**Hand-over after the customer visit: driverless tug for pipe-frame carts**

The customer moves parts from store to assembly line on carts pushed by hand. They want a tug guided by magnetic tape on the floor. It drives under a cart, hitches itself and tows the cart on the cart's own castors. We expect to build 200 a year, at a middle price.

**Cart**
- It weighs up to 1,500 kg loaded and is 1,900 mm long. There is 500 mm clear between its legs and 300 mm clear under its frame.
- Its tow plate, at mid-length, lies 300 to 310 mm above the floor and has a hole for a 25 mm pin.
- Carts jolt: allow 3 kN at the plate, lengthwise.
- The tug must stay within the cart's length. Hitching may take 3 s, and a missed hole must do no damage.

**Route**
- At least 40 m/min with a full cart.
- There is no room to turn round, so it must run equally well both ways, on tape curves of 1 m radius.
- Indoor concrete, dry but dusty in places, with slopes of 1 % and hollows 5 mm deep.

**Supply**
- The site's chargers are 24 V. Rated draw is at most 1,100 W.
- Three hours of towing between charges.

**People**
- They walk in the same aisles. ISO 3691-4 applies, and a full train must stop within 1 m on a dusty floor.
- If the tug dies in an aisle, one person must be able to unhitch it and push it clear without tools.
- Their workshop hoist lifts 300 kg, and the whole tug must hang from it.

**Our side**
We are a sheet-metal and machining shop. The tumbler that takes off sharp edges holds nothing longer than 300 mm.

---

## What the cart and the floor ask

The body comes to about 80 kg, the batteries 55, the drives with their suspension 78 and the rest 15. That is 228 kg. The specification carries a rounder estimate of 200 kg; I size with the heavier figure.

- Rolling at 2 %: 1,728 kg × 9.81 × 0.02 = 340 N.
- Starting at 0.05 m/s² adds 85 N, which makes 425 N.
- A 1 % slope adds 170 N, which makes 595 N.
- Dusty concrete gives a friction of perhaps 0.4, so the driven wheels must bear 1,490 N.

Grip is therefore scarcer than power. The cart rests on its own castors and adds none.

## Where to put the driven wheels

| Layout | At the brief's limits | Result |
|---|---|---|
| Fixed pair beside the tow pin | The pin's drive leaves 97 mm to the wall; a gearmotor alone is 145 mm long | No room |
| One steered unit, 420 mm from the middle | The far castors, 724 mm out, limit its load to 2,230 × 724/1,144 = 1,410 N, or 565 N of pull | Fails on the slope |
| Two steered units, 840 mm apart | 1,770 N × 0.4 = 708 N | Chosen |

Two equal units also make both directions alike. Four castors carry the remaining 460 N.

A steering motor on each unit would need its own reducer and driver. The two wheels of a unit can swivel it by their difference in speed, so I leave the motor out. The price is that steering uses some of the grip.

## A drive unit that turns between the walls

Each wheel is 150 mm across with a 48 mm tread. Two motors end to end would need 290 mm, and there are 164 mm between the side plates. So one motor lies ahead of the axle and one behind, each with a 15:30 chain.

- **Pull:** the motor's 8 N m, doubled, gives 15 N m after losses. 15/0.075 = 200 N a wheel, 800 N in all, against 595 N.
- **Speed:** 95 rpm × 0.471 m = 45 m/min.
- **Axle:** 443 N × 55 mm = 24 N m, or 61 MPa on the 16 mm spigot alone. A dry floor's side grip, 266 N at 75 mm, makes it 44 N m and 110 MPa.
- **Rocker:** two 12 mm pins let the unit tilt 3° each way, so both wheels stay down.
- **Swivel:** a hollow kingpin turns in two opposed 35 mm taper bearings, 31 mm apart. On a dry floor 531 N at the tread puts 531 × 180/31 = 3.1 kN on the lower one. Rubber buffers stop it at ±90°.

The unit sweeps a radius of about 186 mm. The nearest bulkhead stands at 190 mm.

## Keeping the wheels loaded, and lifting them

With eight wheels on a rigid body, a hollow would unload the drives. Each unit therefore slides on two rail guides under four springs of 2.4 N/mm. A 5 mm hollow costs 48 N of its 885 N. With both units in hollows, the wheels grip with 670 N on dust. Starting at 0.1 m/s² on the slope would need 680 N, so the drivers are set to 0.05 m/s² and take 15 s to full speed. The floor lies 205 mm below the guide blocks, so a unit's peak drive, 2 × 30 N m/0.075 m = 800 N, gives 800 × 0.205/2 = 82 N m a block, against a rating of 200.

For pushing by hand, a self-locking worm motor turns a crank of 15 mm throw and lifts the wheels 20 mm. Near mid-stroke this takes about 940 N × 15 mm = 14 N m, of 25 available.

## A pin that may miss its hole

A spindle that drives the pin up would jam under the plate. Here two springs push the pin up with 34 to 60 N, and a crank only pushes it down. The crank turns all the way round, so an overrun does no harm. It needs 60 N × 25 mm = 1.5 N m, of 10.

The pin rises 50 mm from flush, to 330 mm above the floor. The jolt acts 30 mm above its sleeve: 3,000 × 30 = 90 N m, or 59 MPa in 25 mm steel. The pin plate passes it to two welded pads, which see about 103 MPa.

## Pieces and how they are made

At 200 a year, laser, brake press, lathe and mill suit nearly everything. Only the tread earns a mould, at 800 a year.

| Pieces | Material | Process and what it asks |
|---|---|---|
| Walls, nose, bulkheads, decks, trays | S235, 2 to 8 mm | Laser, fold, weld; hull edges that a hand meets are too long for the tumbler, so they are chamfered 0.3 mm before coating |
| Rails, bridge seats | S235 tube and bar | Sawn and welded in; tapped afterwards |
| Side and cross plates | S235, 6 and 10 mm | Laser, side plates also folded; under 300 mm, so tumbled |
| Bridge, carriage | S235, 10 mm | Laser; guide seats milled in one set-up |
| Guide posts; uprights | S235; 6061 | Sawn bar with milled channels |
| Axles, kingpins, rocker and tow pins | 42CrMo4 | Turned; kingpins' bearing seats ground; rocker and tow pins hardened and ground |
| Wheel hub; tread | 6061; polyurethane | Turned with grooves and knurl; moulded on |
| Hoods | 5052, 2 mm | Laser, fold; aluminium leaves the tape's field alone |
| Pin sleeve | Phosphor bronze | Bore and wiper seat turned in one chucking |
| Battery straps | Phenolic laminate | Sawn; cannot short the poles |

Bridges, pin plates, driver shelves, electrical plates, battery straps, bumper rails and rubbing strips, 320 to 1,524 mm long, don't fit the tumbler either; their edges must be broken by hand.

I buy castors, gearmotors, chains, bearings, guides, batteries, sensors, switchgear and safety edges.

## Leads through a turning joint

Motor and tape-sensor leads rise through the kingpin's 22 mm bore and lie in free loops under the bridge. The loops take up both swivel and spring travel. The harness from end to end is tied in trays along the walls, away from the wheels.

Scanners, bumper edges and stop buttons act on a safety relay in two channels. It cuts drive torque and brake supply without any controller.

The circuits that feed the lift and pin motors work for 2 to 4 s a stroke, and would overheat if run without a break. Should an end switch fail, they would run on, so each has its own thermal cut-out on the control board.

## Building and opening it

1. Weld the body, then drill and tap seats, pads and rails through one jig, so that welding distortion doesn't matter.
2. Build each drive module on the bench, set its wheel load and test it.
3. Fit castors and tag reader from below, then lower the modules and the pin unit through the deck.
4. Fit electrics and batteries, then close the deck.

A module goes in with its lift raised or the body on blocks; otherwise its springs push against the screws. The end plates lift 250 mm and turn over still wired. Batteries charge in place and come out through the deck.

## Check against the brief

| Target | Verdict |
|---|---|
| Fits under the cart | Met: 422 mm wide, 1,712 long, 291 high over the buttons with the pin down; 9 mm stay free under the frame, 4 with the cart's castors in a hollow |
| Reaches the tow plate | Met: 20 mm above its top |
| 3 kN jolt | To be tested: pin and pads hold by calculation, but the welds and the rails' 4 mm walls are not worked out |
| Hitching in 3 s, harmless miss | Met: 2 s; the pin waits on its springs |
| 40 m/min | Met: 45 |
| Both ways, 1 m curves | Met in travel: 25° of 90° used; to be tested with a cart |
| 1,500 kg on a dusty 1 % slope | Met on a straight run: 708 N against 595, which leaves 113 N for steering; curves on the slope to be tested |
| The same with both units in 5 mm hollows | Met on a straight run: 670 N against 340 + 85 + 170 = 595, which leaves 75 N for steering; curves to be tested here too. Not shown for a start with two of the cart's castors in a hollow: each 1 % of rise out of it adds 74 N. The customer must tell us how steep the hollows are; the springs may have to press harder |
| 24 V, 1,100 W | Met: 4 × 10.5 A × 24 V + 72 W = 1,080 W |
| Three hours' towing | To be tested: 255 W at the wheels, at 70 % efficiency plus 72 W, is 436 W; 70 % of 2,400 Wh lasts 3.9 h |
| Stop within 1 m | To be tested; estimate 0.8 m: 708 N of braking and 340 N of rolling take 0.46 m from 0.75 m/s, which leaves 0.45 s for response. Down a 1 % slope it is 0.9 m, and just over 1 m if the cart rolls at 1 %; unless carts prove stiffer, top speed must come down toward 40 m/min |
| ISO 3691-4 | To be tested, see below |
| One person pushes it clear | Met with power: about 45 N on the castors. Missed without power: four brake levers free the wheels, but the gearmotors drag (to be tested), and the pin must be held down against its springs until the cart is off it, which leaves no hand to push. It needs a catch that pulls it down and holds it there, worked by hand from the tug's end; its route has to be worked out |
| 300 kg hoist | Met: 228 kg, or 57 kg on each of four M10 eye bolts if the slings share it evenly; the deck must be open. Two may have to take it all, 114 kg each: an M10 bears 170 at 45°, an M8 only about 100 |
| Middle price | Not costed; bought units, material and hours have to be priced before release |

Another weak spot, beside the pin catch, is the scanner. The scanner space is 100 × 44 × 55 mm, and safety-rated scanners tend to be larger; one must be chosen before the stop circuit can be relied on. Shelf and window must then be made to its size and set lower, which will shift the lamp and perhaps buttons and control board: ISO 3691-4 tests with a cylinder 200 mm thick lying on the floor, and a beam through the present window, 235 mm up, passes over it.

The model that follows has neither the chosen scanner with its lower window nor the pin catch yet. Both hold up its release.

design.py (build123d, millimetres) builds the pieces and their assembly, and ends with product, the parts list, where each made piece names the folder of its shop programs. Its other words: bodies: what moves as one, the first standing still; joins: how the copies of a body hold; joints: a tree, each at 0 in the pose drawn; stops: copies that meet at the end of a range; couples: gears, screws, belts and cables; followers: pushed along until they touch; rolls: how it runs on the floor; springs: their two ends; cables: drawn only; order: each copy with the way it comes from, and how far; show: about six seconds of the product at work; along: threaded on before the wire is fixed; carries: the load of its use; yearly: how many are made in a year; spec: the ratings, loads, sizes and flows of such a product; drives: what moves each axis; tools: tool points with their payload. Part 1 of 5:

FILE: design.py
"""Two-way tunnel tug, guided by magnetic tape. The nose points to -y; the tail is the nose turned half round."""
import math

from build123d import *


# ---------------------------------------------------------------- body (heights are from the floor, lengths from the middle)
WIDTH, DECK, SKIRT, SHEET = 420, 280, 25, 3
HALF = WIDTH / 2
INSIDE = HALF - SHEET
UNDER_DECK = DECK - SHEET
FACE, CORNER, CORNER_ANGLE, NOSE_JOINT = 812, 765, 40, 740
FACE_HALF = HALF - (FACE - CORNER) / math.tan(math.radians(CORNER_ANGLE))
LIP, LEDGE = 828, 108
ARCH_FROM, ARCH_STEP, ARCH_TO, ARCH_HIGH, ARCH_LOW = 270, 545, 595, 160, 135
CASTOR_X, CASTOR_Y, CASTOR_HIGH, CASTOR_ARCH, CASTOR_BOLTS = 165, 724, 100, (150, 92, 45), (51.5, 61.5)
SIDE_SLOT_Y, SIDE_SLOT_Z, SIDE_SLOT = 237, 196, (36, 16)
STRIP_HIGH, STRIP_T = 70, 1
EDGE_BREAK = 0.3  # the hull's cut edges that a hand meets are chamfered by this before coating
TOOLING_PITCH, TOOLING_COUNT = 350, 5  # holes that screw a side wall down for its chamfers; the rubbing strip covers them
RAIL_W, RAIL_H, RAIL_WALL, RAIL_R, RAIL_END = 25, 40, 4, 6, 755
RAIL_X = INSIDE - RAIL_W / 2
SEAM, COVER_SCREWS, MIDDLE_SCREW, END_SCREWS, PLAY = 580, (80, 290, 500), 410, (600, 745), 1
BULKHEAD_T, INNER_BULKHEAD, OUTER_BULKHEAD, FLOOR_Z = 5, 213, 610, 28
TRUNK_X, TRUNK_Z, GROMMET_HOLE, GROMMET_WALL = 188, 208, (28, 48), 3
DUCT, DUCT_T, DUCT_Z, TIE_SLOT, TIE_SLOT_X, TIE_SLOT_PITCH, TIE_SLOTS = (34, 384, 14), 2, 184, (4, 8), -8, 70, 6  # cable trays
CASTOR_DECK_HOLE, CASTOR_DECK_HOLE_D = (60, -786), 20
GRILLE_X, GRILLE_Y, GRILLE_HOLE, GRILLE_PITCH, GRILLE_COUNT = 146, -425, 5, 8, (9, 8)

# ---------------------------------------------------------------- face and controls (as at the nose)
PANEL_HOLE, PANEL_NOTCH = 22.3, (3.2, 24.1)  # IEC 60947-5-1
NOTCH = (PANEL_NOTCH[0], PANEL_NOTCH[1] - PANEL_HOLE / 2)  # keeps buttons and switch from turning
WINDOW, WINDOW_Z, STOP_X, STOP_Z, LAMP_Z = (90, 45), 235, 107, 212, 147
EYE_ALONG, EYE_Z, EYE_PITCH, EYE_HOLE, EYE_SCREW_OFF, EYE_SCREW_Z = 24, 222, 23, 11, 20, (12, -22)
SADDLE_OFF, SADDLE_Z, SADDLE = 8, 142, (16, 10, 7)
BUTTON_Y, BUTTON_PITCH, BUTTON_COUNT = -733, 60, 6
BUTTON_AT = [((k - (BUTTON_COUNT - 1) / 2) * BUTTON_PITCH, BUTTON_Y) for k in range(BUTTON_COUNT)]
DISPLAY_AT, DISPLAY, DISPLAY_CUT = (-95, -654), (90, 82), (83, 73)
GAUGE_AT, GAUGE_D, GAUGE_BARREL, GAUGE_HOLE = (103, -663), 56, 52, 52.5  # the 52 mm (2 1/16 inch) instrument cut-out
SWITCH_AT, SOCKET_AT, ANTENNA_AT, SOCKET_HOLE, ANTENNA_HOLE = (110, -690), (20, -690), (-110, -690), 30.5, 12.5  # tail plate
SHELF_Z, SHELF_T, SHELF, OBSTACLE_SCREW_X = 203, 4, (134, 46), 56
SHELF_TOP = SHELF_Z + SHELF_T
BUMPER_Z, BUMPER_SCREWS, BUMPER_LEAD_X, BUMPER_LEAD_HOLE, LEAD_SLEEVE = 96, (-180, -60, 60, 180), 100, 14, (7, 14)  # the hole passes the lead's plug
BUMPER_OUT, BUMPER_HIGH, BUMPER_DEEP, BUMPER_SLOT, BUMPER_LIP, BUMPER_FOOT = 28, 28, 13, 13, 1.5, 6  # the rubber's 15 of travel end before the stop buttons are reached
HALF_RAIL = [(0, 12), (BUMPER_DEEP, 12), (BUMPER_DEEP, BUMPER_SLOT / 2), (BUMPER_DEEP - BUMPER_LIP, BUMPER_SLOT / 2), (BUMPER_DEEP - BUMPER_LIP, 10), (2, 10)]
BUMPER_RAIL = [(y, -z) for y, z in HALF_RAIL] + HALF_RAIL[::-1]

# ---------------------------------------------------------------- drive unit (x and y from its swivel axis)
UNIT_Y, WHEEL_D, WHEEL_W, WHEEL_X, RIM_D = 420, 150, 50, 118, 136
AXLE_Z = WHEEL_D / 2
CHEEK_X, CHEEK_T, CHEEK_LOW, UNIT_TOP, CHEEK_FAR, CHEEK_NEAR = 82, 6, 28, 122, 139, 60
CROSS_Y, CROSS_T, CROSS_SCREW_Z, HOOD_SCREW_X = 33, 10, (50, 100), 50
CROSS_MID = CROSS_Y + CROSS_T / 2
CABLE_WINDOW, CABLE_WINDOW_Z = (116, 24), 54
ROCKER_Z, ROCKER_PIN, ROCKER_BUSH, LIMIT_Z, LIMIT_HOLE, ROCK, PRESS = 90, 12, 18, 110, 14.1, 3, 0.03
DOWEL_LONG, JOURNAL_LONG, BUSH_OVER, SEAT_CHAMFER = 28, 14, 0.04, 0.5  # the sintered bush is sold this much over, inside and out, and closes to 12 H7 in its 18 H7 seat
ROCKER_SHAFT = [(0, 0), (6.005, 0, 0.8), (6.005, DOWEL_LONG - JOURNAL_LONG), (5.98, DOWEL_LONG - JOURNAL_LONG), (5.98, DOWEL_LONG, 0.8), (0, DOWEL_LONG)]  # 12 m6 in the kingpin, 12 e7 in the bush
MOTOR_Y, MOTOR_SQUARE, MOTOR_BOLTS, MOTOR_SHAFT, MOTOR_OUT, MOTOR_GLAND, TAKE_UP = 90, 90, 73.5, 15, 30, (0, 46, 54), 3
CHAIN_X, CHAIN_PITCH, CHAIN_LINKS, CHAIN_ROLLER, SMALL_TEETH, LARGE_TEETH, TOOTH_W = 105, 9.525, 42, 6.35, 15, 30, 5.3  # ISO 606 06B-1
SPROCKET_SEAT, SPROCKET_PCD, SET_SCREW_Z = 56, 68, 12.5
HOOD_T, HOOD_HALF, HOOD_END, HOOD_HOLE = 2, CHEEK_X + CHEEK_T, 143, 52
GUARD_T, GUARD_SPACER, GUARD_HALF, GUARD_SLOT, GUARD_SCREWS = 1.5, 26, 52.5, 85, [(-104, AXLE_Z + s * 38) for s in (1, -1)]
GUARD_X = CHEEK_X + CHEEK_T + GUARD_SPACER
TAPE_SENSOR, TAPE_Z, TAPE_SCREW_X, TAPE_LEAD, TAPE_PLUG, TAPE_PLUG_HOLE = (160, 25, 30), 30, 45, (-70, 52), (10, 32), 12
HUB_X, AXLE_SEAT = 102, 16
# turned pieces: (radius, height[, chamfer]) round the section; bearing seats are 6204 (20 x 47 x 14) and 32007 (35 x 62 x 18)
HUB = [(20.5, 0), (28, 0, 0.5), (28, 5.65), (40, 5.65, 0.5), (40, 16), (RIM_D / 2, 16, 1), (RIM_D / 2, 66, 1), (55, 66, 1), (52, 55), (23.49, 55, 1), (23.49, 4), (20.5, 4)]  # 47 N7, between a shoulder and a circlip
HUB_GROOVE = (24.75, 49, 50.85)  # DIN 472, 47 x 1.75
RIM_GROOVES = [(RIM_D / 2 - 1, z - 3, z + 3) for z in (27, 41, 55)]  # they key the tread to the knurled rim
BEARING_Z, BEARING_W, SPACER_L = 4, 14, 17
AXLE = [(0, -26), (6, -26, 1), (6, -5.5), (8, -5.5, 0.5), (8, 0), (14, 0, 0.5), (14, 18, 0.5), (9.99, 18), (9.99, 62.5, 0.5), (6, 62.5), (6, 83, 1), (0, 83)]
HEAD_Z, HEAD_TOP, HEAD_FLAT, KINGPIN_BORE, KINGPIN_FLAT = 76, 119, 29.9, 22, 15
LOWER_BEARING_Z, UPPER_BEARING_Z, TAPER_W, KINGPIN_TOP, SEAL_Z = 140, 171, 18, 207, 128
ARM_Z, ARM_T, ARM_DISC, ARM_LONG, ARM_W, ARM_FLAT = UPPER_BEARING_Z + TAPER_W, 8, 76, 60, 16, 33
SETTING, FLAT_TURN, CONE_SEAT = 1.5, -45, 17.49  # the flats run this far into the upper cone, so that the nut sets the bearings; both cones slide on 35 g6
KINGPIN = [(11, HEAD_Z, 1), (35, HEAD_Z, 1), (35, HEAD_TOP, 1), (22.5, HEAD_TOP), (22.5, LOWER_BEARING_Z, 1), (CONE_SEAT, LOWER_BEARING_Z), (CONE_SEAT, KINGPIN_TOP, 1), (11, KINGPIN_TOP, 1)]
KINGPIN_RELIEF = (17.2, LOWER_BEARING_Z, LOWER_BEARING_Z + 2)
CARRIAGE_Z, CARRIAGE_T, CARRIAGE, HOUSING_PCD = 166, 10, (150, 300), 92
CARRIAGE_TOP = CARRIAGE_Z + CARRIAGE_T
CUP_SEAT = 30.97
HOUSING = [(CUP_SEAT, SEAL_Z, 1), (39, SEAL_Z, 1), (39, CARRIAGE_Z - 12), (53, CARRIAGE_Z - 12, 0.5), (53, CARRIAGE_Z, 0.5), (39, CARRIAGE_Z), (39, ARM_Z - SETTING, 1), (CUP_SEAT, ARM_Z - SETTING, 1),
           (CUP_SEAT, UPPER_BEARING_Z), (28, UPPER_BEARING_Z), (28, LOWER_BEARING_Z + TAPER_W), (CUP_SEAT, LOWER_BEARING_Z + TAPER_W)]
BUFFER_X, BUFFER_D, BUFFER_H, SWIVEL = 55, 20, 20, 90
BUFFER_Y = (ARM_W + BUFFER_D) / 2
SCALE_T, SCALE_ARC, SCALE_GAP, ENCODER, ENCODER_SCREWS = 1.5, 200, 1, (36, 18, 21), 24
ENCODER_Y = ARM_DISC / 2 + SCALE_T + SCALE_GAP + ENCODER[1] / 2

# ---------------------------------------------------------------- suspension and lift
BAY = (UNIT_Y - OUTER_BULKHEAD, UNIT_Y - INNER_BULKHEAD - BULKHEAD_T)  # the bulkheads' faces round a drive unit
BRIDGE_T, BRIDGE_W, BRIDGE_GAP, EAR_X, EAR_Y, HOIST_Y = 10, 150, 3, 100, (-152, 58), 156  # the gap at each end takes up the welded body's scatter
BRIDGE_Z = UNDER_DECK - BRIDGE_T
SEAT_BAR, SEAT_SCREW_X, SEAT_SCREW_IN = (140, 25, 12), (-55, 0, 55), 15
DROOP, LIFT, BUMP = 10, 20, 22  # the slide has 2 in hand when the lift is at its top, and stops before a swivelled, tilted unit meets the guide rails
RUNNER, RUNNER_STEEL, RUNNER_GAP, RUNNER_SCREWS, RUNNER_THREAD = (44, 77.5, 30), 50.5, 4.6, (32, 36), 6  # the block: wide, long, and high above the rail's foot
TRACK, TRACK_WAIST, TRACK_PITCH, TRACK_END, TRACK_SINK = (20, 111, 17.5), 14.6, 60, 15, (6, 9.5, 8.5)  # the rail: wide, long, high
RUNNER_Z = BRIDGE_Z - TRACK[1] / 2 - (BUMP - DROOP) / 2
UPRIGHT, UPRIGHT_Y, UPRIGHT_SCREW_X, UPRIGHT_SINK, GUIDE_POST, GUIDE_POST_LOW, GUIDE_SCREW_X = (80, 20), 74, 31, (10, 7), (40, 25), 182, 11  # the post ends above the wheels' sweep
GROOVE, GROOVE_PLAY, CHANNEL_PLAY = 2, 0.06, 0.3  # the rail lies in a milled groove; the block, sold within 0.1 of its width, lies in a channel and is set true before its screws are tight
RUNNER_Y = UPRIGHT_Y + UPRIGHT[1] / 2 - GROOVE
TRACK_Y = RUNNER_Y + RUNNER[2]
GUIDE_POST_Y = TRACK_Y - GROOVE + GUIDE_POST[1] / 2
SPOT, SPOT_D, STEP_Y, STEP_W = 0.5, 52, 60, 32  # the faces under guide posts and uprights are milled this deep
UPRIGHT_FOOT, UPRIGHT_TOP, GUIDE_POST_TOP = CARRIAGE_TOP - SPOT, BRIDGE_Z - BUMP, BRIDGE_Z + SPOT
# Eight springs of 2.4 N/mm press with 157 N each; their seats are screwed up to 5 either way until the four wheels bear 1,770 N, which leaves 460 N on the castors.
# That grips with 1,060 N on a dry floor (friction 0.6) and 710 N on a dusty one (0.4). The whole train of 1,728 kg rolls at 340 N (2 %) and starts at 425 N,
# for the drivers ramp at 0.05 m/s2 while the pin is up; a slope of 1 % adds 170 N.
SPRING_WIRE, SPRING_D, SPRING_FREE, SPRING_FITTED, SPRING_COILS = 3.2, 40, 139, 73, 9
SPRING_TOP = CARRIAGE_TOP + SPRING_FITTED
POST_X, POST_Y, POST_D, POST_LONG, POST_THREAD, POST_WASHER = 50, 125, 16, 80, 34, (25, 3.5)
POST_AT = [(i * POST_X, j * POST_Y) for i in (1, -1) for j in (1, -1)]
POST = [(0, -POST_LONG), (POST_D / 2, -POST_LONG, 1), (POST_D / 2, 0, 1.3), (0, 0)]
SEAT_FLATS, SEAT_T, SEAT_PILOT = 41, 5, 6
SPRING_SEAT = [(POST_D / 2, -SEAT_PILOT), (16, -SEAT_PILOT, 1), (16, 0), (24, 0), (24, SEAT_T, 2), (POST_D / 2, SEAT_T)]
CUP_HOLE, CUP_ROOF = 32, BRIDGE_Z - POST_LONG + DROOP - CARRIAGE_Z  # at full droop the cup's roof lands on the post's washer
SPRING_CUP = [(13.5, -3, 0.5), (19, -3, 0.5), (19, 0), (16.03, 0), (16.03, CARRIAGE_T), (15.7, CARRIAGE_T + 1), (15.7, CUP_ROOF + 4, 1), (9, CUP_ROOF + 4, 1), (9, CUP_ROOF), (13.5, CUP_ROOF)]
ROLLER_D, ROLLER_W, STUD_D, STUD_LONG, STUD_THREAD = 19, 11, 8, 20, 10  # cam follower KR19, ISO 7063
CRANK_Z, THROW, CRANK_X, CRANK_T, WORM_SHAFT, WORM_OUT = 215, 15, 85, 12, 14, 27
YOKE_T, YOKE_W, YOKE_GAP, YOKE_LOW, YOKE_WEB, YOKE_SCREW_Y, ROLLER_NOTCH = 8, 102, 54, 160, 12, 39, 5
YOKE_TOUCH = CRANK_Z + THROW + ROLLER_D / 2 - LIFT
BRACKET_X, BRACKET_T, BRACKET_W, BRACKET_LOW, BRACKET_TOE, BRACKET_SCREWS, LIFT_BOLTS = CRANK_X + WORM_OUT, 5, 116, 183, 40, (36, 80, 70), (48, 44)
LIMIT_AT, FLAG_LONG, FLAG_W = (42, -18), 52, 12
CRANK_ANGLE = math.degrees(math.asin((THROW - LIFT) / THROW))  # the roller just meets the yoke; from here down to -90 the unit floats on its springs
DRIVER_SHELF_X, DRIVER_SHELF_Y, DRIVER, DRIVER_X, DRIVER_Y, DRIVER_SCREWS = (-178, -40), 168, (75, 120, 32), -122, 105, (55, 100)
DRIVER_SHELF_Z, DRIVER_SHELF_HOLES = BRIDGE_Z - SHEET, [(-56, y) for y in (-40, 0, 40)]
JUNCTION, JUNCTION_AT, JUNCTION_SCREWS, UNIT_PLUG_Y, UNIT_PLUG = (46, 84, 30), (101, -108), [(-13, 32), (-13, -32)], 24, (27, 26)
SPEAKER_X, SPEAKER_CUT, SPEAKER_SCREWS, SPEAKER_FLANGE = -142, 61, 53, 0.8

# ---------------------------------------------------------------- tow pin
PIN_D, STROKE, PIN_PLATE, PIN_PLATE_T, PAD_X, PAD_T, PAD_SCREWS = 25, 50, (320, 78), 10, 133, 8, (292, 44)
PIN_PLATE_Z = DECK - PIN_PLATE_T
SLEEVE_SEAT, SLEEVE_PCD, SLEEVE_FLANGE, WIPER = 40, 56, 10, (33, 5)
SLEEVE = [(12.52, -55, 0.5), (18, -55, 1), (18, -SLEEVE_FLANGE), (37, -SLEEVE_FLANGE, 0.5), (37, 0, 0.5), (19.95, 0), (19.95, 10, 0.5), (16.5, 10, 0.3), (16.5, 5), (12.52, 5)]
BLOCK_Z, BLOCK, BLOCK_SEAT, ROD_Y, ROD_HOLE, ROD_LONG = 194, (60, 76, 16), 5, 28, 10.5, 190  # the roller stays on the block all the way round
BLOCK_TOP = BLOCK_Z + BLOCK[2]
PIN_LONG = DECK + STROKE - BLOCK_TOP + BLOCK_SEAT
PIN = [(0, 0), (12.49, 0, 0.8), (12.49, PIN_LONG, 3), (0, PIN_LONG)]  # 25 g6
ROD = [(0, -ROD_LONG - 13), (4, -ROD_LONG - 13, 0.8), (4, -ROD_LONG), (5, -ROD_LONG), (5, 0), (4, 0), (4, 9.5, 0.8), (0, 9.5)]
ROD_RELIEFS = [(3.1, -ROD_LONG - 2, -ROD_LONG), (3.1, 0, 2)]
PIN_SPRING_WIRE, PIN_SPRING_D, PIN_SPRING_FREE, PIN_SPRING_COILS = 1.2, 15, 190, 30
ROD_Z = PIN_PLATE_Z - SLEEVE_FLANGE
PIN_SPRING_Z = ROD_Z - ROD_LONG
PIN_CRANK_X, PIN_CRANK_Z, PIN_HUB, PIN_CRANK_W = BLOCK[0] / 2 + 1.5, BLOCK_TOP + ROLLER_D / 2 - STROKE / 2, 34, 24
HALF_T, HALF_W, HALF_LOW, HALF_TOE, HALF_SCREWS = 5, 76, 122, 98, (168, 44)
HALF_X = PIN_CRANK_X + WORM_OUT - HALF_T
PIN_SWITCH_Y, PIN_SWITCH_Z, SWITCH_GAP = 11, BLOCK_TOP - 2, 1  # it sees the block 2 before the pin is fully up
CRANK_SWITCH, CRANK_SWITCH_SCREWS, CRANK_SWITCH_R = (17, 26, 17), (10.5, 14), (STROKE + PIN_CRANK_W) / 2 + 1.5  # they see the crank's tip at top and bottom
PIN_MOTOR_BOLTS = [(z, y) for y in (-24, 24) for z in (16, -40)]
PIN_MOTOR_SCREWS = [(y, PIN_CRANK_Z + z) for z, y in PIN_MOTOR_BOLTS]

# ---------------------------------------------------------------- supply and electrics
BATTERY, TRAY_EDGE, TRAY_HIGH, TIE_X, STRAP, POLE_X, POLE_Y = (306, 169, 210), 37, 70, 159, (340, 30, 8), 125, 55
BATTERY_Y, BATTERY_Z = (TRAY_EDGE + SHEET + INNER_BULKHEAD) / 2, FLOOR_Z + SHEET
BATTERY_TOP = BATTERY_Z + BATTERY[2]
POLE_D, POLE_HIGH, TIE_LONG = 18, 12, 240
LUG, LUG_BARREL, BOOT_WALL, BOOT_LONG, BOOT_Z = (11, 20.5, 2), (4.8, 6.8, 9), 2.5, 30, (-10, 11)  # a boot's heights are from the top of its pole
HANDLE, HANDLE_T, HANDLE_Y = (130, 14, 28), 6, 45
BATTERY_PAD, BATTERY_PAD_Z = (280, 25, (INNER_BULKHEAD - TRAY_EDGE - SHEET - BATTERY[1]) / 2), 55
READER_Y, READER, READER_Z, READER_SCREW = -700, (80, 80, 40), 35, 30
PLATE_Z, PLATE_T, PLATE, PLATE_Y = LEDGE + 10, 4, (360, 142), -691
PLATE_TOP = PLATE_Z + PLATE_T
PLATE_POSTS = [(x, y) for x in (-60, 60) for y in (-628, -754)]
BOARD, BOARD_T, BOARD_Y, BOARD_Z, BOARD_SCREWS = (180, 110), 1.6, -690, PLATE_TOP + 10, [(-85, -50), (0, -28), (85, -50), (85, 50), (0, 28), (-85, 50)]
FUSE_AT, CONTACTOR_AT, BLOCK_AT, DIN_AT, DIN_LONG = (136, -640), [(158, -694), (114, -694)], (136, -746), (-137, -695), 86
FUSE_SCREWS, CONTACTOR_SCREWS, BLOCK_SCREWS, DIN_SCREWS = 72, 56, 72, 64
GEAR_SCREWS = [*[(at[0] + s * pitch / 2, at[1]) for at, pitch in ((FUSE_AT, FUSE_SCREWS), (BLOCK_AT, BLOCK_SCREWS), (DIN_AT, DIN_SCREWS)) for s in (-1, 1)],
               *[(x, y + s * CONTACTOR_SCREWS / 2) for x, y in CONTACTOR_AT for s in (-1, 1)]]
# the control board's keyed sockets: reference, poles, place of the first pole
SOCKETS = {"supply": ("J1", 2, -76, 46), "lift motor": ("J2", 2, 70, 46), "pin motor": ("J3", 2, 54, 46), "unit": ("J4", 16, -26, 47), "link": ("J5", 10, 21, 47),
           "crank up": ("J10", 3, -84, 24), "pin up": ("J11", 3, -84, 12), "crank down": ("J12", 3, -84, 0), "obstacle": ("J13", 11, -17.5, -47), "left corner": ("J14", 3, 66, -47),
           "right corner": ("J15", 3, -74, -47), "lamp": ("J16", 2, 24, -32), "display": ("J18", 4, -84, -12), "reader": ("J19", 4, 14, -47), "buttons": ("J20", 8, -42, -47),
           "gauge": ("J21", 2, 78, -12), "left stop": ("J22", 4, 48, -47), "right stop": ("J23", 4, -60, -47), "bumper": ("J24", 4, 31, -47), "safety": ("J25", 20, -71, -26),
           "motor supply": ("J27", 2, 76, 2), "battery": ("J28", 2, 78, -26)}
CLEAR = {3: 3.4, 4: 4.5, 5: 5.5, 6: 6.6, 8: 9, 10: 11}  # clearance holes, ISO 273
SINK = {4: (4.8, 9), 5: (5.5, 11.2), 6: (6.6, 13.5), 8: (9, 18)}  # hole and countersink for ISO 10642
UP, DOWN = (Align.CENTER, Align.CENTER, Align.MIN), (Align.CENTER, Align.CENTER, Align.MAX)
PX, NX, PY, NY, PZ, NZ = (1, 0, 0), (-1, 0, 0), (0, 1, 0), (0, -1, 0), (0, 0, 1), (0, 0, -1)


def at(x, y, z, way=PZ, x_dir=None):
    """A place whose z axis points along way."""
    return Plane((x, y, z), x_dir=x_dir or (PY if abs(way[0]) > 0.9 else PX), z_dir=way).location


def grid(wide, long, x=0, y=0):
    """The four corners of a bolt pattern."""
    return [(x + i * wide / 2, y + j * long / 2) for i in (1, -1) for j in (1, -1)]


def ring_of(pcd, count=4):
    return [(pcd / 2 * math.cos(a), pcd / 2 * math.sin(a)) for a in (2 * math.pi * (k + 0.5) / count for k in range(count))]


def chamfered(profile):
    """The corners of a turned section, with its chamfers cut."""
    points = []
    for before, here, after in zip(profile[-1:] + profile[:-1], profile, profile[1:] + profile[:1]):
        if len(here) == 2:
            points.append(here)
            continue
        for other in (before, after):
            share = here[2] / math.dist(here[:2], other[:2])
            points.append((here[0] + (other[0] - here[0]) * share, here[1] + (other[1] - here[1]) * share))
    return points


def section(profile, grooves=()):
    """Half the section of a turned piece, with grooves (floor radius, from, to)."""
    with BuildSketch(Plane.XZ) as half:
        with BuildLine():
            Polyline(*chamfered(profile), close=True)
        make_face()
        for floor, start, end in grooves:
            inside = min(p[0] for p in profile) > 0
            with Locations((floor, (start + end) / 2)):
                Rectangle(5, end - start, align=(Align.MAX if inside else Align.MIN, Align.CENTER), mode=Mode.SUBTRACT)
    return half.sketch


def turned(profile, grooves=()):
    half = section(profile, grooves)
    with BuildPart() as piece:
        revolve(half, Axis.Z)
    return piece.part


def tube(bore, outside, long, start=0):
    return turned([(bore / 2, start), (outside / 2, start), (outside / 2, start + long), (bore / 2, start + long)])


def folded(plane, outside, thick, radius):
    """The section of a folded sheet: its outside runs through the points, turning left at each bend."""
    path = [Vector(*p) for p in outside]
    lefts = [(b - a).normalized().rotate(Axis.Z, 90) for a, b in zip(path, path[1:])]
    inside = [p + (m + n) * (thick / (1 + m.dot(n))) for p, m, n in zip(path, lefts[:1] + lefts, lefts + lefts[-1:])]
    with BuildSketch(plane) as sheet:
        with BuildLine():
            FilletPolyline(*path, radius=radius + thick)
            FilletPolyline(*inside, radius=radius)
            Line(path[0], inside[0])
            Line(path[-1], inside[-1])
        make_face()
    return sheet.sketch


def corners(sketch, *points):
    return [v for v in sketch.vertices() if any(math.dist((v.X, v.Y), p) < 0.01 for p in points)]


def drilled(places, d, depth):
    """A blind hole with the drill's point, from each place along its -z."""
    tool = turned([(0, 0), (d / 2, 0), (d / 2, -depth), (0, -depth - 0.3 * d)])
    return [place * tool for place in places]


def sunk(places, size, depth):
    """A countersunk hole from each place along its -z."""
    hole, mouth = SINK[size]
    tool = turned([(0, 0), (mouth / 2, 0), (hole / 2, (hole - mouth) / 2), (hole / 2, -depth), (0, -depth)])
    return [place * tool for place in places]


def centre_hole(place):
    return place * turned([(0, 0), (1.6, 0), (0, -2.8)])


def bored(places, d, depth):
    tool = tube(0, d, depth, -depth)
    return [place * tool for place in places]


def above(points, z):
    return [at(x, y, z) for x, y in points]


# ================================================================ welded body
TOOLING_HOLES = [at(SHEET, (k - (TOOLING_COUNT - 1) / 2) * TOOLING_PITCH, UNDER_DECK - RAIL_H / 2, PX) for k in range(TOOLING_COUNT)]


def make_side_wall():
    end, (arch_long, arch_high, arch_r) = LIP - SHEET, CASTOR_ARCH
    near, far = CASTOR_Y - arch_long / 2, CASTOR_Y + arch_long / 2
    with BuildPart() as wall:
        with BuildSketch(Plane.YZ) as outline:
            with BuildLine():
                Polyline((0, SKIRT), (ARCH_FROM, SKIRT), (ARCH_FROM, ARCH_HIGH), (ARCH_STEP, ARCH_HIGH), (ARCH_STEP, ARCH_LOW), (ARCH_TO, ARCH_LOW), (ARCH_TO, SKIRT),
                         (near, SKIRT), (near, arch_high), (far, arch_high), (far, SKIRT), (end, SKIRT), (end, LEDGE), (NOSE_JOINT, LEDGE), (NOSE_JOINT, DECK), (0, DECK), close=True)
            make_face()
            fillet(corners(outline, (near, arch_high), (far, arch_high)), arch_r)
            fillet(corners(outline, (ARCH_FROM, SKIRT), (ARCH_FROM, ARCH_HIGH), (ARCH_STEP, ARCH_HIGH), (ARCH_STEP, ARCH_LOW), (ARCH_TO, ARCH_LOW), (ARCH_TO, SKIRT), (near, SKIRT), (far, SKIRT)), 10)
            with Locations((SIDE_SLOT_Y, SIDE_SLOT_Z)):
                RectangleRounded(*SIDE_SLOT, 5, mode=Mode.SUBTRACT)
            mirror(about=Plane.YZ)
        extrude(amount=SHEET)
        add(bored(TOOLING_HOLES, CLEAR[5], SHEET), mode=Mode.SUBTRACT)
    return wall.part


def make_rubbing_strip():
    with BuildPart() as strip:
        with BuildSketch(Plane.YZ):
            RectangleRounded(2 * (CORNER - SHEET), STRIP_HIGH, 2, align=(Align.CENTER, Align.MAX))
        extrude(amount=STRIP_T)
    return strip.part


RAIL_HOLES = [(0, s * y) for s in (-1, 1) for y in COVER_SCREWS + END_SCREWS]


def make_rail():
    with BuildPart() as rail:
        with BuildSketch(Plane.XZ):
            RectangleRounded(RAIL_W, RAIL_H, RAIL_R)
            RectangleRounded(RAIL_W - 2 * RAIL_WALL, RAIL_H - 2 * RAIL_WALL, RAIL_R - RAIL_WALL, mode=Mode.SUBTRACT)
        extrude(amount=RAIL_END, both=True)
        add(bored(above(RAIL_HOLES, RAIL_H / 2), 4, RAIL_WALL), mode=Mode.SUBTRACT)
    return rail.part


def make_bulkhead():
    with BuildPart() as bulkhead:
        with BuildSketch(Plane.XZ):
            with Locations((0, FLOOR_Z)):
                Rectangle(2 * INSIDE, UNDER_DECK - FLOOR_Z, align=(Align.CENTER, Align.MIN))
            with Locations((INSIDE, UNDER_DECK), (-INSIDE, UNDER_DECK)):
                Rectangle(2 * RAIL_W, 2 * RAIL_H, mode=Mode.SUBTRACT)
            with Locations((TRUNK_X, TRUNK_Z), (-TRUNK_X, TRUNK_Z)):
                SlotOverall(*GROMMET_HOLE[::-1], rotation=90, mode=Mode.SUBTRACT)
        extrude(amount=BULKHEAD_T)
    return bulkhead.part


def make_cable_tray():
    """Welded along a wall, it keeps the harness off the wheels; ties go through the slots."""
    wide, long, lip = DUCT
    side = folded(Plane.XZ, [(-wide, lip), (-wide, 0), (0, 0)], DUCT_T, DUCT_T)
    with BuildPart() as tray:
        extrude(side, long / 2, both=True)
        with BuildSketch():
            with Locations((TIE_SLOT_X, 0)):
                with GridLocations(0, TIE_SLOT_PITCH, 1, TIE_SLOTS):
                    SlotOverall(*TIE_SLOT[::-1], rotation=90)
        extrude(amount=DUCT_T, mode=Mode.SUBTRACT)
    return tray.part


CASTOR_HOLES = [p for s in (1, -1) for p in grid(*CASTOR_BOLTS, s * CASTOR_X, -CASTOR_Y)]
READER_HOLES = [(s * READER_SCREW, READER_Y + s * READER_SCREW) for s in (1, -1)]


def make_castor_deck():  # its front corners are the ledges beside the nose
    with BuildPart() as deck:
        with BuildSketch():
            with Locations((0, SHEET - LIP)):
                Rectangle(2 * INSIDE, LIP - SHEET - OUTER_BULKHEAD - BULKHEAD_T, align=(Align.CENTER, Align.MIN))
            for points, d in ((CASTOR_HOLES, 8), (READER_HOLES + PLATE_POSTS, 5), ([CASTOR_DECK_HOLE], CASTOR_DECK_HOLE_D)):
                with Locations(*points):
                    Circle(d / 2, mode=Mode.SUBTRACT)
        extrude(amount=LEDGE - CASTOR_HIGH)
    return deck.part


def make_lip():
    with BuildPart() as lip:
        with BuildSketch(Plane.XZ):
            with Locations((0, SKIRT)):
                Rectangle(WIDTH, LEDGE - SKIRT, align=(Align.CENTER, Align.MIN))
            with Locations(*[(x, BUMPER_Z) for x in BUMPER_SCREWS]):
                Circle(1.5, mode=Mode.SUBTRACT)
            with Locations((BUMPER_LEAD_X, BUMPER_Z)):
                Circle(BUMPER_LEAD_HOLE / 2, mode=Mode.SUBTRACT)
        extrude(amount=SHEET)
    return lip.part


def eye_place(side):
    """On the outside of a clipped corner, between its two lenses: z outward, x toward the side wall, y along the height."""
    c, s = math.cos(math.radians(CORNER_ANGLE)), math.sin(math.radians(CORNER_ANGLE))
    return at(side * (FACE_HALF + EYE_ALONG * c), EYE_ALONG * s - FACE, EYE_Z, (side * s, -c, 0), (side * c, s, 0))


EYE_LENSES = [eye_place(side) * Pos(0, k * EYE_PITCH / 2) for side in (1, -1) for k in (1, -1)]
EYE_SCREWS = [eye_place(side) * Pos(EYE_SCREW_OFF, side * z) for side in (1, -1) for z in EYE_SCREW_Z]
SADDLE_SCREWS = [eye_place(side) * Pos(SADDLE_OFF, side * (SADDLE_Z - EYE_Z)) for side in (1, -1)]


def make_nose():
    plan = folded(Plane.XY.offset(LEDGE), [(-HALF, -NOSE_JOINT), (-HALF, -CORNER), (-FACE_HALF, -FACE), (FACE_HALF, -FACE), (HALF, -CORNER), (HALF, -NOSE_JOINT)], SHEET, SHEET)
    with BuildPart() as nose:
        extrude(plan, DECK - LEDGE, dir=PZ)
        with BuildSketch(Plane.XZ.offset(FACE)):
            with Locations((0, WINDOW_Z)):
                RectangleRounded(*WINDOW, 2)
            with Locations((STOP_X, STOP_Z), (-STOP_X, STOP_Z), (0, LAMP_Z)):
                Circle(PANEL_HOLE / 2)
            with Locations((STOP_X, STOP_Z), (-STOP_X, STOP_Z)):
                Rectangle(*NOTCH, align=(Align.CENTER, Align.MIN))
        extrude(amount=-SHEET, mode=Mode.SUBTRACT)
        add(bored(EYE_LENSES, EYE_HOLE, SHEET) + bored(EYE_SCREWS + SADDLE_SCREWS, CLEAR[3], SHEET), mode=Mode.SUBTRACT)
    return nose.part


SHELF_HOLES = [(s * OBSTACLE_SCREW_X, SHELF[1] / 2) for s in (1, -1)]


def make_sensor_shelf():
    with BuildPart() as shelf:
        with BuildSketch() as outline:
            Rectangle(*SHELF, align=(Align.CENTER, Align.MIN))
            fillet(outline.vertices().group_by(Axis.Y)[-1], 5)
            with Locations(*SHELF_HOLES):
                Circle(2, mode=Mode.SUBTRACT)
        extrude(amount=SHELF_T)
    return shelf.part


TIE_AT, CLINCH_HOLE = [(s * TIE_X, -BATTERY_Y) for s in (1, -1)], 8.7


def make_battery_tray():
    side = folded(Plane.YZ, [(-INNER_BULKHEAD, FLOOR_Z), (-TRAY_EDGE, FLOOR_Z), (-TRAY_EDGE, TRAY_HIGH)], SHEET, SHEET)
    with BuildPart() as tray:
        extrude(side, INSIDE, both=True)
        add(bored(above(TIE_AT, BATTERY_Z), CLINCH_HOLE, SHEET), mode=Mode.SUBTRACT)
    return tray.part


SEAT_HOLES = [(x, SEAT_SCREW_IN) for x in SEAT_SCREW_X]


def make_bridge_seat():
    with BuildPart() as seat:
        Box(*SEAT_BAR, align=(Align.CENTER, Align.MIN, Align.MAX))
        add(bored(above(SEAT_HOLES, 0), 6, SEAT_BAR[2]), mode=Mode.SUBTRACT)
    return seat.part


PAD_HOLES = grid(*PAD_SCREWS)


def make_pin_pad():
    with BuildPart() as pad:
        with BuildSketch() as outline:
            with Locations((PAD_X, 0)):
                Rectangle(INSIDE - RAIL_W - PAD_X, PIN_PLATE[1], align=(Align.MIN, Align.CENTER))
            fillet(outline.vertices().group_by(Axis.X)[0], 6)
            with Locations(*PAD_HOLES[:2]):
                Circle(4, mode=Mode.SUBTRACT)
        extrude(amount=-PAD_T)
    return pad.part


# ================================================================ deck
COVER_HOLES = [*[(s * RAIL_X, -y) for s in (1, -1) for y in COVER_SCREWS], (0, -MIDDLE_SCREW)]
END_HOLES = [(s * RAIL_X, -y) for s in (1, -1) for y in END_SCREWS]


def make_deck_cover():
    with BuildPart() as cover:
        with BuildSketch() as outline:
            with Locations((0, -PLAY)):
                Rectangle(2 * (INSIDE - PLAY), SEAM - 2 * PLAY, align=(Align.CENTER, Align.MAX))
            fillet(outline.vertices(), 2)
            RectangleRounded(PIN_PLATE[0] + 2 * PLAY, PIN_PLATE[1] + 2 * PLAY, 6 + PLAY, mode=Mode.SUBTRACT)
            with Locations((GRILLE_X, GRILLE_Y), (-GRILLE_X, GRILLE_Y)):
                with GridLocations(GRILLE_PITCH, GRILLE_PITCH, *GRILLE_COUNT):
                    Circle(GRILLE_HOLE / 2, mode=Mode.SUBTRACT)
        extrude(amount=-SHEET)
        add(sunk(above(COVER_HOLES, 0), 4, SHEET), mode=Mode.SUBTRACT)
    return cover.part


def end_outline():
    """The deck inside a nose, as far back as the seam."""
    with BuildSketch() as outline:
        with BuildLine():
            Polyline((-HALF, -SEAM + SHEET - PLAY), (-HALF, -CORNER), (-FACE_HALF, -FACE), (FACE_HALF, -FACE), (HALF, -CORNER), (HALF, -SEAM + SHEET - PLAY), close=True)
        make_face()
        offset(amount=-SHEET - PLAY, kind=Kind.INTERSECTION)
        fillet(outline.vertices(), SHEET)
    return outline.sketch


def make_control_plate():
    outline = end_outline()
    with BuildPart() as plate:
        with BuildSketch():
            add(outline)
            with Locations(*BUTTON_AT):
                Circle(PANEL_HOLE / 2, mode=Mode.SUBTRACT)
                Rectangle(*NOTCH, align=(Align.CENTER, Align.MIN), mode=Mode.SUBTRACT)
            with Locations(DISPLAY_AT):
                RectangleRounded(*DISPLAY_CUT, 2, mode=Mode.SUBTRACT)
            with Locations(GAUGE_AT):
                Circle(GAUGE_HOLE / 2, mode=Mode.SUBTRACT)
        extrude(amount=-SHEET)
        add(sunk(above(END_HOLES, 0), 4, SHEET), mode=Mode.SUBTRACT)
    return plate.part


def make_tail_plate():
    outline = end_outline()
    with BuildPart() as plate:
        with BuildSketch():
            add(outline)
            for point, d in ((SWITCH_AT, PANEL_HOLE), (SOCKET_AT, SOCKET_HOLE), (ANTENNA_AT, ANTENNA_HOLE)):
                with Locations(point):
                    Circle(d / 2, mode=Mode.SUBTRACT)
            with Locations(SWITCH_AT):
                Rectangle(*NOTCH, align=(Align.CENTER, Align.MIN), mode=Mode.SUBTRACT)
        extrude(amount=-SHEET)
        add(sunk(above(END_HOLES, 0), 4, SHEET), mode=Mode.SUBTRACT)
    return plate.part


def make_bumper_rail():
    with BuildPart() as rail:
        with BuildSketch(Plane.YZ):
            with BuildLine():
                Polyline(*BUMPER_RAIL, close=True)
            make_face()
        extrude(amount=HALF, both=True)
        add(bored([at(x, 2, 0, PY) for x in BUMPER_SCREWS], CLEAR[3], 2) + bored([at(-BUMPER_LEAD_X, 2, 0, PY)], BUMPER_LEAD_HOLE, 2), mode=Mode.SUBTRACT)
    return rail.part


# ================================================================ drive unit
MOTOR_SCREWS = grid(MOTOR_BOLTS, MOTOR_BOLTS, -MOTOR_Y, AXLE_Z)
CHEEK_SCREWS = [(s * CROSS_MID, z) for s in (1, -1) for z in CROSS_SCREW_Z]


def make_side_plate():
    """Its folded end closes the chain case."""
    plan = folded(Plane.XY.offset(CHEEK_LOW), [(GUARD_X - CHEEK_X - PLAY, CHEEK_NEAR), (0, CHEEK_NEAR), (0, -CHEEK_FAR)], CHEEK_T, CHEEK_T)
    with BuildPart() as plate:
        extrude(plan, UNIT_TOP - CHEEK_LOW, dir=PZ)
        fillet(plate.edges().filter_by(Axis.X).group_by(Axis.Y)[0], 4)
        with BuildSketch(Plane.YZ):
            with Locations((-CHEEK_FAR, AXLE_Z)):
                SlotCenterToCenter(2 * (CHEEK_FAR - MOTOR_Y), 38)  # the motor's shaft slides in here
            with Locations(*[(y - TAKE_UP / 2, z) for y, z in MOTOR_SCREWS]):
                SlotCenterToCenter(TAKE_UP, CLEAR[6])  # to tension the chain
            for points, d in ((CHEEK_SCREWS, CLEAR[6]), (GUARD_SCREWS, 4), ([(0, AXLE_Z)], AXLE_SEAT + 0.03)):
                with Locations(*points):
                    Circle(d / 2)
        extrude(amount=CHEEK_T, mode=Mode.SUBTRACT)
    return plate.part


def make_chain_guard():
    """Slides off round the wheel's hub, and out through the arch when the unit is swivelled."""
    deep = GUARD_SPACER + GUARD_T - PLAY
    with BuildPart() as guard:
        with Locations((GUARD_X + GUARD_T, -CHEEK_FAR, AXLE_Z)):
            Box(deep, CHEEK_FAR + CHEEK_NEAR, 2 * GUARD_HALF, align=(Align.MAX, Align.MIN, Align.CENTER))
        fillet(guard.edges().group_by(Axis.X)[-1].sort_by(Axis.Y)[:3], 2 * GUARD_T)
        offset(amount=-GUARD_T, openings=[guard.faces().sort_by(Axis.X)[0], guard.faces().sort_by(Axis.Y)[-1]])
        with BuildSketch(Plane.YZ.offset(GUARD_X + GUARD_T)):
            with Locations(*[(-CHEEK_FAR, AXLE_Z + s * GUARD_HALF) for s in (1, -1)]):
                Rectangle(7, 7)  # corner reliefs
            with Locations((CHEEK_NEAR, AXLE_Z)):
                SlotCenterToCenter(2 * CHEEK_NEAR, GUARD_SLOT)
            with Locations(*GUARD_SCREWS):
                Circle(CLEAR[4] / 2)
        extrude(amount=-deep, mode=Mode.SUBTRACT)
    return guard.part


CROSS_EDGE_HOLES = [at(s * CHEEK_X, CROSS_T / 2, z, (s, 0, 0)) for s in (1, -1) for z in CROSS_SCREW_Z]
CROSS_TOP_HOLES = [at(s * HOOD_SCREW_X, CROSS_T / 2, UNIT_TOP) for s in (1, -1)]


def make_cross_plate():
    with BuildPart() as plate:
        with BuildSketch(Plane.XZ):
            with Locations((0, CHEEK_LOW)):
                Rectangle(2 * CHEEK_X, UNIT_TOP - CHEEK_LOW, align=(Align.CENTER, Align.MIN))
            with Locations((0, CABLE_WINDOW_Z)):
                SlotOverall(*CABLE_WINDOW, mode=Mode.SUBTRACT)
            for z, d in ((ROCKER_Z, ROCKER_BUSH), (LIMIT_Z, LIMIT_HOLE)):
                with Locations((0, z)):
                    Circle(d / 2, mode=Mode.SUBTRACT)
        extrude(amount=-CROSS_T)
        chamfer([e for e in plate.edges().filter_by(GeomType.CIRCLE) if e.arc_center == Vector(0, 0, ROCKER_Z)], SEAT_CHAMFER)
        add(tapped(CROSS_EDGE_HOLES, 6) + tapped(CROSS_TOP_HOLES, 5), mode=Mode.SUBTRACT)
    return plate.part


PITCH = {3: 0.5, 4: 0.7, 5: 0.8, 6: 1, 8: 1.25, 10: 1.5, 12: 1.75, 16: 2}
BLIND = {5: (13, 16), 6: (16, 19), 8: (16, 20), 10: (18, 22)}  # depth of the thread and of the drill


def tapped(places, d):
    """A blind tapped hole from each place along its -z."""
    core, (thread, drill) = (d - PITCH[d]) / 2, BLIND[d]
    tool = turned([(0, 0), (d / 2, 0), (d / 2, -thread), (core, -thread), (core, -drill), (0, -drill - 0.6 * core)])
    return [place * tool for place in places]


HOOD_HOLES = [(s * HOOD_SCREW_X, -CROSS_MID) for s in (1, -1)]
HOOD_TOP = UNIT_TOP + HOOD_T
TAPE_SCREW_Z = TAPE_Z + TAPE_SENSOR[2] / 2


def make_hood_half():
    """Covers one motor and carries a tape sensor; it comes off without parting the swivel."""
    side = folded(Plane.YZ, [(-PLAY, HOOD_TOP), (-HOOD_END, HOOD_TOP), (-HOOD_END, TAPE_Z)], HOOD_T, HOOD_T)
    with BuildPart() as hood:
        extrude(side, HOOD_HALF, both=True)
        add(bored([at(s * TAPE_SCREW_X, -HOOD_END, TAPE_SCREW_Z, NY) for s in (1, -1)], CLEAR[4], HOOD_T), mode=Mode.SUBTRACT)
        add(bored([at(TAPE_LEAD[0], -HOOD_END, TAPE_LEAD[1], NY)], TAPE_PLUG_HOLE, HOOD_T), mode=Mode.SUBTRACT)
        add(bored(above(HOOD_HOLES, HOOD_TOP), CLEAR[5], HOOD_T) + bored([at(0, 0, HOOD_TOP)], HOOD_HOLE, HOOD_T), mode=Mode.SUBTRACT)
    return hood.part


def make_axle():
    half = section(AXLE)
    with BuildPart() as axle:
        revolve(half, Axis.Z)
        add(centre_hole(at(0, 0, AXLE[-1][1])), mode=Mode.SUBTRACT)
    return axle.part


HUB_HOLES = [at(x, y, HUB[2][1], NZ) for x, y in ring_of(SPROCKET_PCD)]


def rim_keys():
    return [tube(2 * floor, RIM_D, end - start, start) for floor, start, end in RIM_GROOVES]


def make_wheel_hub():
    half = section(HUB, [HUB_GROOVE])
    with BuildPart() as hub:
        revolve(half, Axis.Z)
        add(rim_keys(), mode=Mode.SUBTRACT)
        add(tapped(HUB_HOLES, 5), mode=Mode.SUBTRACT)
    return hub.part


TYRE_Z = WHEEL_X - HUB_X
TYRE = [(RIM_D / 2, TYRE_Z + 1), (WHEEL_D / 2, TYRE_Z + 1, 2), (WHEEL_D / 2, TYRE_Z + WHEEL_W - 1, 2), (RIM_D / 2, TYRE_Z + WHEEL_W - 1)]


def make_tyre():
    half = section(TYRE)
    with BuildPart() as tyre:
        revolve(half, Axis.Z)
        add(rim_keys())
    return tyre.part


INNER_SPACER, OUTER_SPACER = (20.5, 27), (42, 46.8)  # bore and outside
COLLAR_T, CAP_FLATS, CAP_Z, CAP_TOP = 5, 41, 8, 16
AXLE_COLLAR = [(6.5, 0), (13.5, 0), (13.5, 2.5), (18, 2.5), (18, CAP_Z), (24, CAP_Z), (24, CAP_TOP, 3), (13.5, CAP_TOP, 0.5), (13.5, COLLAR_T), (6.5, COLLAR_T)]


def make_axle_collar():
    """Clamps the inner rings; its hexagon caps the bearing and shrouds the nut."""
    half = section(AXLE_COLLAR)
    with BuildPart() as collar:
        revolve(half, Axis.Z)
        with BuildSketch():
            RegularPolygon(CAP_FLATS / 2, 6, major_radius=False)
        extrude(amount=CAP_TOP, mode=Mode.INTERSECT)
    return collar.part


def make_inner_spacer():
    return tube(*INNER_SPACER, SPACER_L)


def make_outer_spacer():
    return tube(*OUTER_SPACER, SPACER_L)


def make_rocker_pin():
    return turned(ROCKER_SHAFT)

def make_kingpin():
    half, (floor, start, end) = section(KINGPIN), KINGPIN_RELIEF
    with BuildPart() as kingpin:
        revolve(half, Axis.Z)
        add(tube(2 * floor, 2 * CONE_SEAT, end - start, start), mode=Mode.SUBTRACT)  # grinding relief
        with Locations(*[(0, s * (HEAD_FLAT + 10), HEAD_Z) for s in (1, -1)]):
            Box(80, 20, HEAD_TOP - HEAD_Z, align=UP, mode=Mode.SUBTRACT)
        with Locations(*[Rot(0, 0, FLAT_TURN) * Pos(0, s * (KINGPIN_FLAT + 5), ARM_Z - SETTING) for s in (1, -1)]):
            Box(40, 10, KINGPIN_TOP - ARM_Z + SETTING, align=UP, mode=Mode.SUBTRACT)  # these flats drive the stop arm
        add(bored([at(0, HEAD_FLAT, z, PY) for z in (ROCKER_Z, LIMIT_Z)], ROCKER_PIN - PRESS, 2 * HEAD_FLAT), mode=Mode.SUBTRACT)
    return kingpin.part


HOUSING_HOLES = ring_of(HOUSING_PCD)


def make_bearing_housing():
    half = section(HOUSING)
    with BuildPart() as housing:
        revolve(half, Axis.Z)
        add(bored(above(HOUSING_HOLES, CARRIAGE_Z), 6, 12), mode=Mode.SUBTRACT)
    return housing.part


ARM_SCREW_HOLE = Rot(0, 0, FLAT_TURN) * at(0, -ARM_FLAT, ARM_T / 2, NY)


def make_stop_arm():
    """It lies between nut and upper cone. Once the bearings are set, a screw on one flat takes out its play."""
    with BuildPart() as arm:
        with BuildSketch() as outline:
            Circle(ARM_DISC / 2)
            with Locations(Rot(0, 0, FLAT_TURN) * Pos(0, -ARM_FLAT)):
                Rectangle(ARM_DISC, ARM_DISC, align=(Align.CENTER, Align.MAX), mode=Mode.SUBTRACT)
            Rectangle(ARM_W, ARM_LONG, align=(Align.CENTER, Align.MAX))
            fillet(outline.vertices().group_by(Axis.Y)[0], 2)
            with BuildSketch(mode=Mode.SUBTRACT):
                Circle(17.65)
                Rectangle(40, 2 * KINGPIN_FLAT + 0.3, rotation=FLAT_TURN, mode=Mode.INTERSECT)
        extrude(amount=ARM_T)
        add(bored([ARM_SCREW_HOLE], 4, ARM_FLAT - KINGPIN_FLAT), mode=Mode.SUBTRACT)
    return arm.part


# ================================================================ suspension and lift
BUFFER_AT = [(s * BUFFER_X, BUFFER_Y) for s in (1, -1)]
ENCODER_HOLES = [(s * ENCODER_SCREWS / 2, ENCODER_Y) for s in (1, -1)]
UPRIGHT_HOLES, GUIDE_POST_HOLES = grid(2 * UPRIGHT_SCREW_X, 2 * UPRIGHT_Y), grid(2 * GUIDE_SCREW_X, 2 * GUIDE_POST_Y)
YOKE_SCREW_Z = CARRIAGE_Z + CARRIAGE_T / 2
CARRIAGE_EDGE_HOLES = [at(CARRIAGE[0] / 2, s * YOKE_SCREW_Y, CARRIAGE_T / 2, PX) for s in (1, -1)]
HOUSING_PILOT = 78.4


def make_carriage():
    with BuildPart() as carriage:
        with BuildSketch():
            RectangleRounded(*CARRIAGE, 15)
            with Locations((CARRIAGE[0] / 2, 0)):
                RectangleRounded(2 * ROLLER_NOTCH, YOKE_GAP, 3, mode=Mode.SUBTRACT)  # passes the lift's roller
            with Locations((0, CARRIAGE[1] / 2), (0, -CARRIAGE[1] / 2)):
                RectangleRounded(RUNNER[0] + 4 * PLAY, CARRIAGE[1] - 2 * (RUNNER_Y - PLAY), 3, mode=Mode.SUBTRACT)  # passes a guide
            for points, d in (([(0, 0)], HOUSING_PILOT), (POST_AT, CUP_HOLE), (UPRIGHT_HOLES, CLEAR[8]), (HOUSING_HOLES, CLEAR[6]), (BUFFER_AT, 8), (ENCODER_HOLES, 3)):
                with Locations(*points):
                    Circle(d / 2, mode=Mode.SUBTRACT)
        extrude(amount=CARRIAGE_T)
        with Locations(*[(0, s * (STEP_Y + STEP_W / 2), CARRIAGE_T) for s in (1, -1)]):
            Box(CARRIAGE[0], STEP_W, SPOT, align=DOWN, mode=Mode.SUBTRACT)
        add(tapped(CARRIAGE_EDGE_HOLES, 6), mode=Mode.SUBTRACT)
    return carriage.part


BRIDGE_HOLES = [(x, y + s * SEAT_SCREW_IN) for y, s in zip(BAY, (1, -1)) for x in SEAT_SCREW_X]
BRACKET_HOLES, JUNCTION_HOLES = grid(*BRACKET_SCREWS), [(JUNCTION_AT[0] + x, JUNCTION_AT[1] + y) for x, y in JUNCTION_SCREWS]
BRIDGE_SUNK = {4: JUNCTION_HOLES, 5: BRACKET_HOLES, 6: BRIDGE_HOLES, 8: POST_AT + GUIDE_POST_HOLES}
BRIDGE_TAPPED = {4: [(0, UNIT_Y - MIDDLE_SCREW)], 6: DRIVER_SHELF_HOLES, 10: [(0, HOIST_Y), (0, -HOIST_Y)]}  # M10 for eye bolts, which lift the module or the whole tug


def make_bridge():
    """A whole drive module hangs under it, and is lowered through the deck onto two seats."""
    with BuildPart() as bridge:
        with BuildSketch() as outline:
            with Locations((0, BAY[0] + BRIDGE_GAP)):
                Rectangle(BRIDGE_W, BAY[1] - BAY[0] - 2 * BRIDGE_GAP, align=(Align.CENTER, Align.MIN))
            with Locations((0, EAR_Y[0])):
                Rectangle(EAR_X, EAR_Y[1] - EAR_Y[0], align=(Align.MIN, Align.MIN))
            fillet(outline.vertices(), 5)
            for d, points in BRIDGE_TAPPED.items():
                with Locations(*points):
                    Circle(d / 2, mode=Mode.SUBTRACT)
        extrude(amount=BRIDGE_T)
        for d, points in BRIDGE_SUNK.items():
            add(sunk(above(points, BRIDGE_T), d, BRIDGE_T), mode=Mode.SUBTRACT)
        with Locations((0, GUIDE_POST_Y), (0, -GUIDE_POST_Y)):
            Cylinder(SPOT_D / 2, SPOT, align=UP, mode=Mode.SUBTRACT)
    return bridge.part


TRACK_SCREWS = [(0, -TRACK_END), (0, -TRACK_END - TRACK_PITCH)]  # from the rail's upper end
TRACK_AT, RUNNER_AT = at(0, TRACK_Y, BRIDGE_Z, NY), at(0, TRACK_Y, RUNNER_Z, NY)
TRACK_HOLES, GUIDE_POST_TAPS = [TRACK_AT * Pos(*point) for point in TRACK_SCREWS], above(GUIDE_POST_HOLES[::2], GUIDE_POST_TOP)


def make_guide_post():
    """Hangs from the bridge, with a rail on the side toward the kingpin."""
    with BuildPart() as post:
        with BuildSketch(Plane.XY.offset(GUIDE_POST_LOW)):
            with Locations((0, GUIDE_POST_Y)):
                Rectangle(*GUIDE_POST)
            with Locations((0, TRACK_Y)):
                Rectangle(TRACK[0] + GROOVE_PLAY, GROOVE, align=(Align.CENTER, Align.MAX), mode=Mode.SUBTRACT)
        extrude(amount=GUIDE_POST_TOP - GUIDE_POST_LOW)
        add(tapped(TRACK_HOLES, 5) + tapped(GUIDE_POST_TAPS, 8), mode=Mode.SUBTRACT)
    return post.part


RUNNER_HOLES = [at(x, UPRIGHT_Y - UPRIGHT[1] / 2, z, NY) for x, z in grid(*RUNNER_SCREWS, 0, RUNNER_Z)]
UPRIGHT_TAPS = [at(x, y, UPRIGHT_FOOT, NZ) for x, y in UPRIGHT_HOLES[::2]]


def make_guide_upright():
    """Carries a block, and floats on the carriage until its screws are tight, so that both guides run true. Its top is the bump stop."""
    with BuildPart() as upright:
        with BuildSketch(Plane.XY.offset(UPRIGHT_FOOT)):
            with Locations((0, UPRIGHT_Y)):
                Rectangle(*UPRIGHT)
            with Locations((0, RUNNER_Y)):
                Rectangle(RUNNER[0] + CHANNEL_PLAY, GROOVE, align=(Align.CENTER, Align.MIN), mode=Mode.SUBTRACT)
        extrude(amount=UPRIGHT_TOP - UPRIGHT_FOOT)
        with Locations(*RUNNER_HOLES):
            CounterBoreHole(CLEAR[5] / 2, UPRIGHT_SINK[0] / 2, UPRIGHT_SINK[1])
        add(tapped(UPRIGHT_TAPS, 8), mode=Mode.SUBTRACT)
    return upright.part


def make_spring_post():
    half = section(POST)
    with BuildPart() as post:
        revolve(half, Axis.Z)
        add(tapped([at(0, 0, -POST_LONG, NZ)], 5) + tapped([at(0, 0, 0)], 8), mode=Mode.SUBTRACT)
    return post.part


def make_spring_seat():
    """The preload nut: it centres the spring's upper end, and a thin nut locks it."""
    half = section(SPRING_SEAT)
    with BuildPart() as seat:
        revolve(half, Axis.Z)
        with BuildSketch(Plane.XY.offset(-SEAT_PILOT)):
            RegularPolygon(SEAT_FLATS / 2, 6, major_radius=False)
        extrude(amount=SEAT_PILOT + SEAT_T, mode=Mode.INTERSECT)
    return seat.part


def make_spring_cup():
    return turned(SPRING_CUP)


def make_suspension_spring():
    return tube(SPRING_D - 2 * SPRING_WIRE, SPRING_D, SPRING_FITTED)


YOKE_HOLES = [at(YOKE_T, s * YOKE_SCREW_Y, YOKE_SCREW_Z, PX) for s in (1, -1)]


def make_yoke():
    with BuildPart() as yoke:
        with BuildSketch(Plane.YZ):
            with Locations((0, YOKE_LOW)):
                RectangleRounded(YOKE_W, YOKE_TOUCH + YOKE_WEB - YOKE_LOW, 6, align=(Align.CENTER, Align.MIN))
            with Locations((0, YOKE_TOUCH)):
                RectangleRounded(YOKE_GAP, 100, 6, align=(Align.CENTER, Align.MAX), mode=Mode.SUBTRACT)
        extrude(amount=YOKE_T)
        add(sunk(YOKE_HOLES, 6, YOKE_T), mode=Mode.SUBTRACT)
    return yoke.part


LIFT_MOTOR_HOLES = [at(BRACKET_X - BRACKET_T, y, z, NX) for y, z in grid(*LIFT_BOLTS, 0, CRANK_Z)]
LIFT_SWITCH_HOLES = [at(BRACKET_X, s * LIMIT_AT[0], CRANK_Z + s * LIMIT_AT[1], PX) for s in (-1, 1)]


def make_lift_bracket():
    side = folded(Plane.XZ, [(BRACKET_X, BRACKET_LOW), (BRACKET_X, BRIDGE_Z), (BRACKET_TOE, BRIDGE_Z)], BRACKET_T, BRACKET_T)
    with BuildPart() as bracket:
        extrude(side, BRACKET_W / 2, both=True)
        add(bored(above(BRACKET_HOLES, BRIDGE_Z), 5, BRACKET_T) + bored([at(BRACKET_X, 0, CRANK_Z, PX)], 22, BRACKET_T), mode=Mode.SUBTRACT)
        add(sunk(LIFT_MOTOR_HOLES, 5, BRACKET_T) + bored(LIFT_SWITCH_HOLES, 8, BRACKET_T), mode=Mode.SUBTRACT)
    return bracket.part


LIFT_HUB, KEY_W, KEY_TOP = 48, 5, WORM_SHAFT / 2 + 2.3  # DIN 6885 keyway
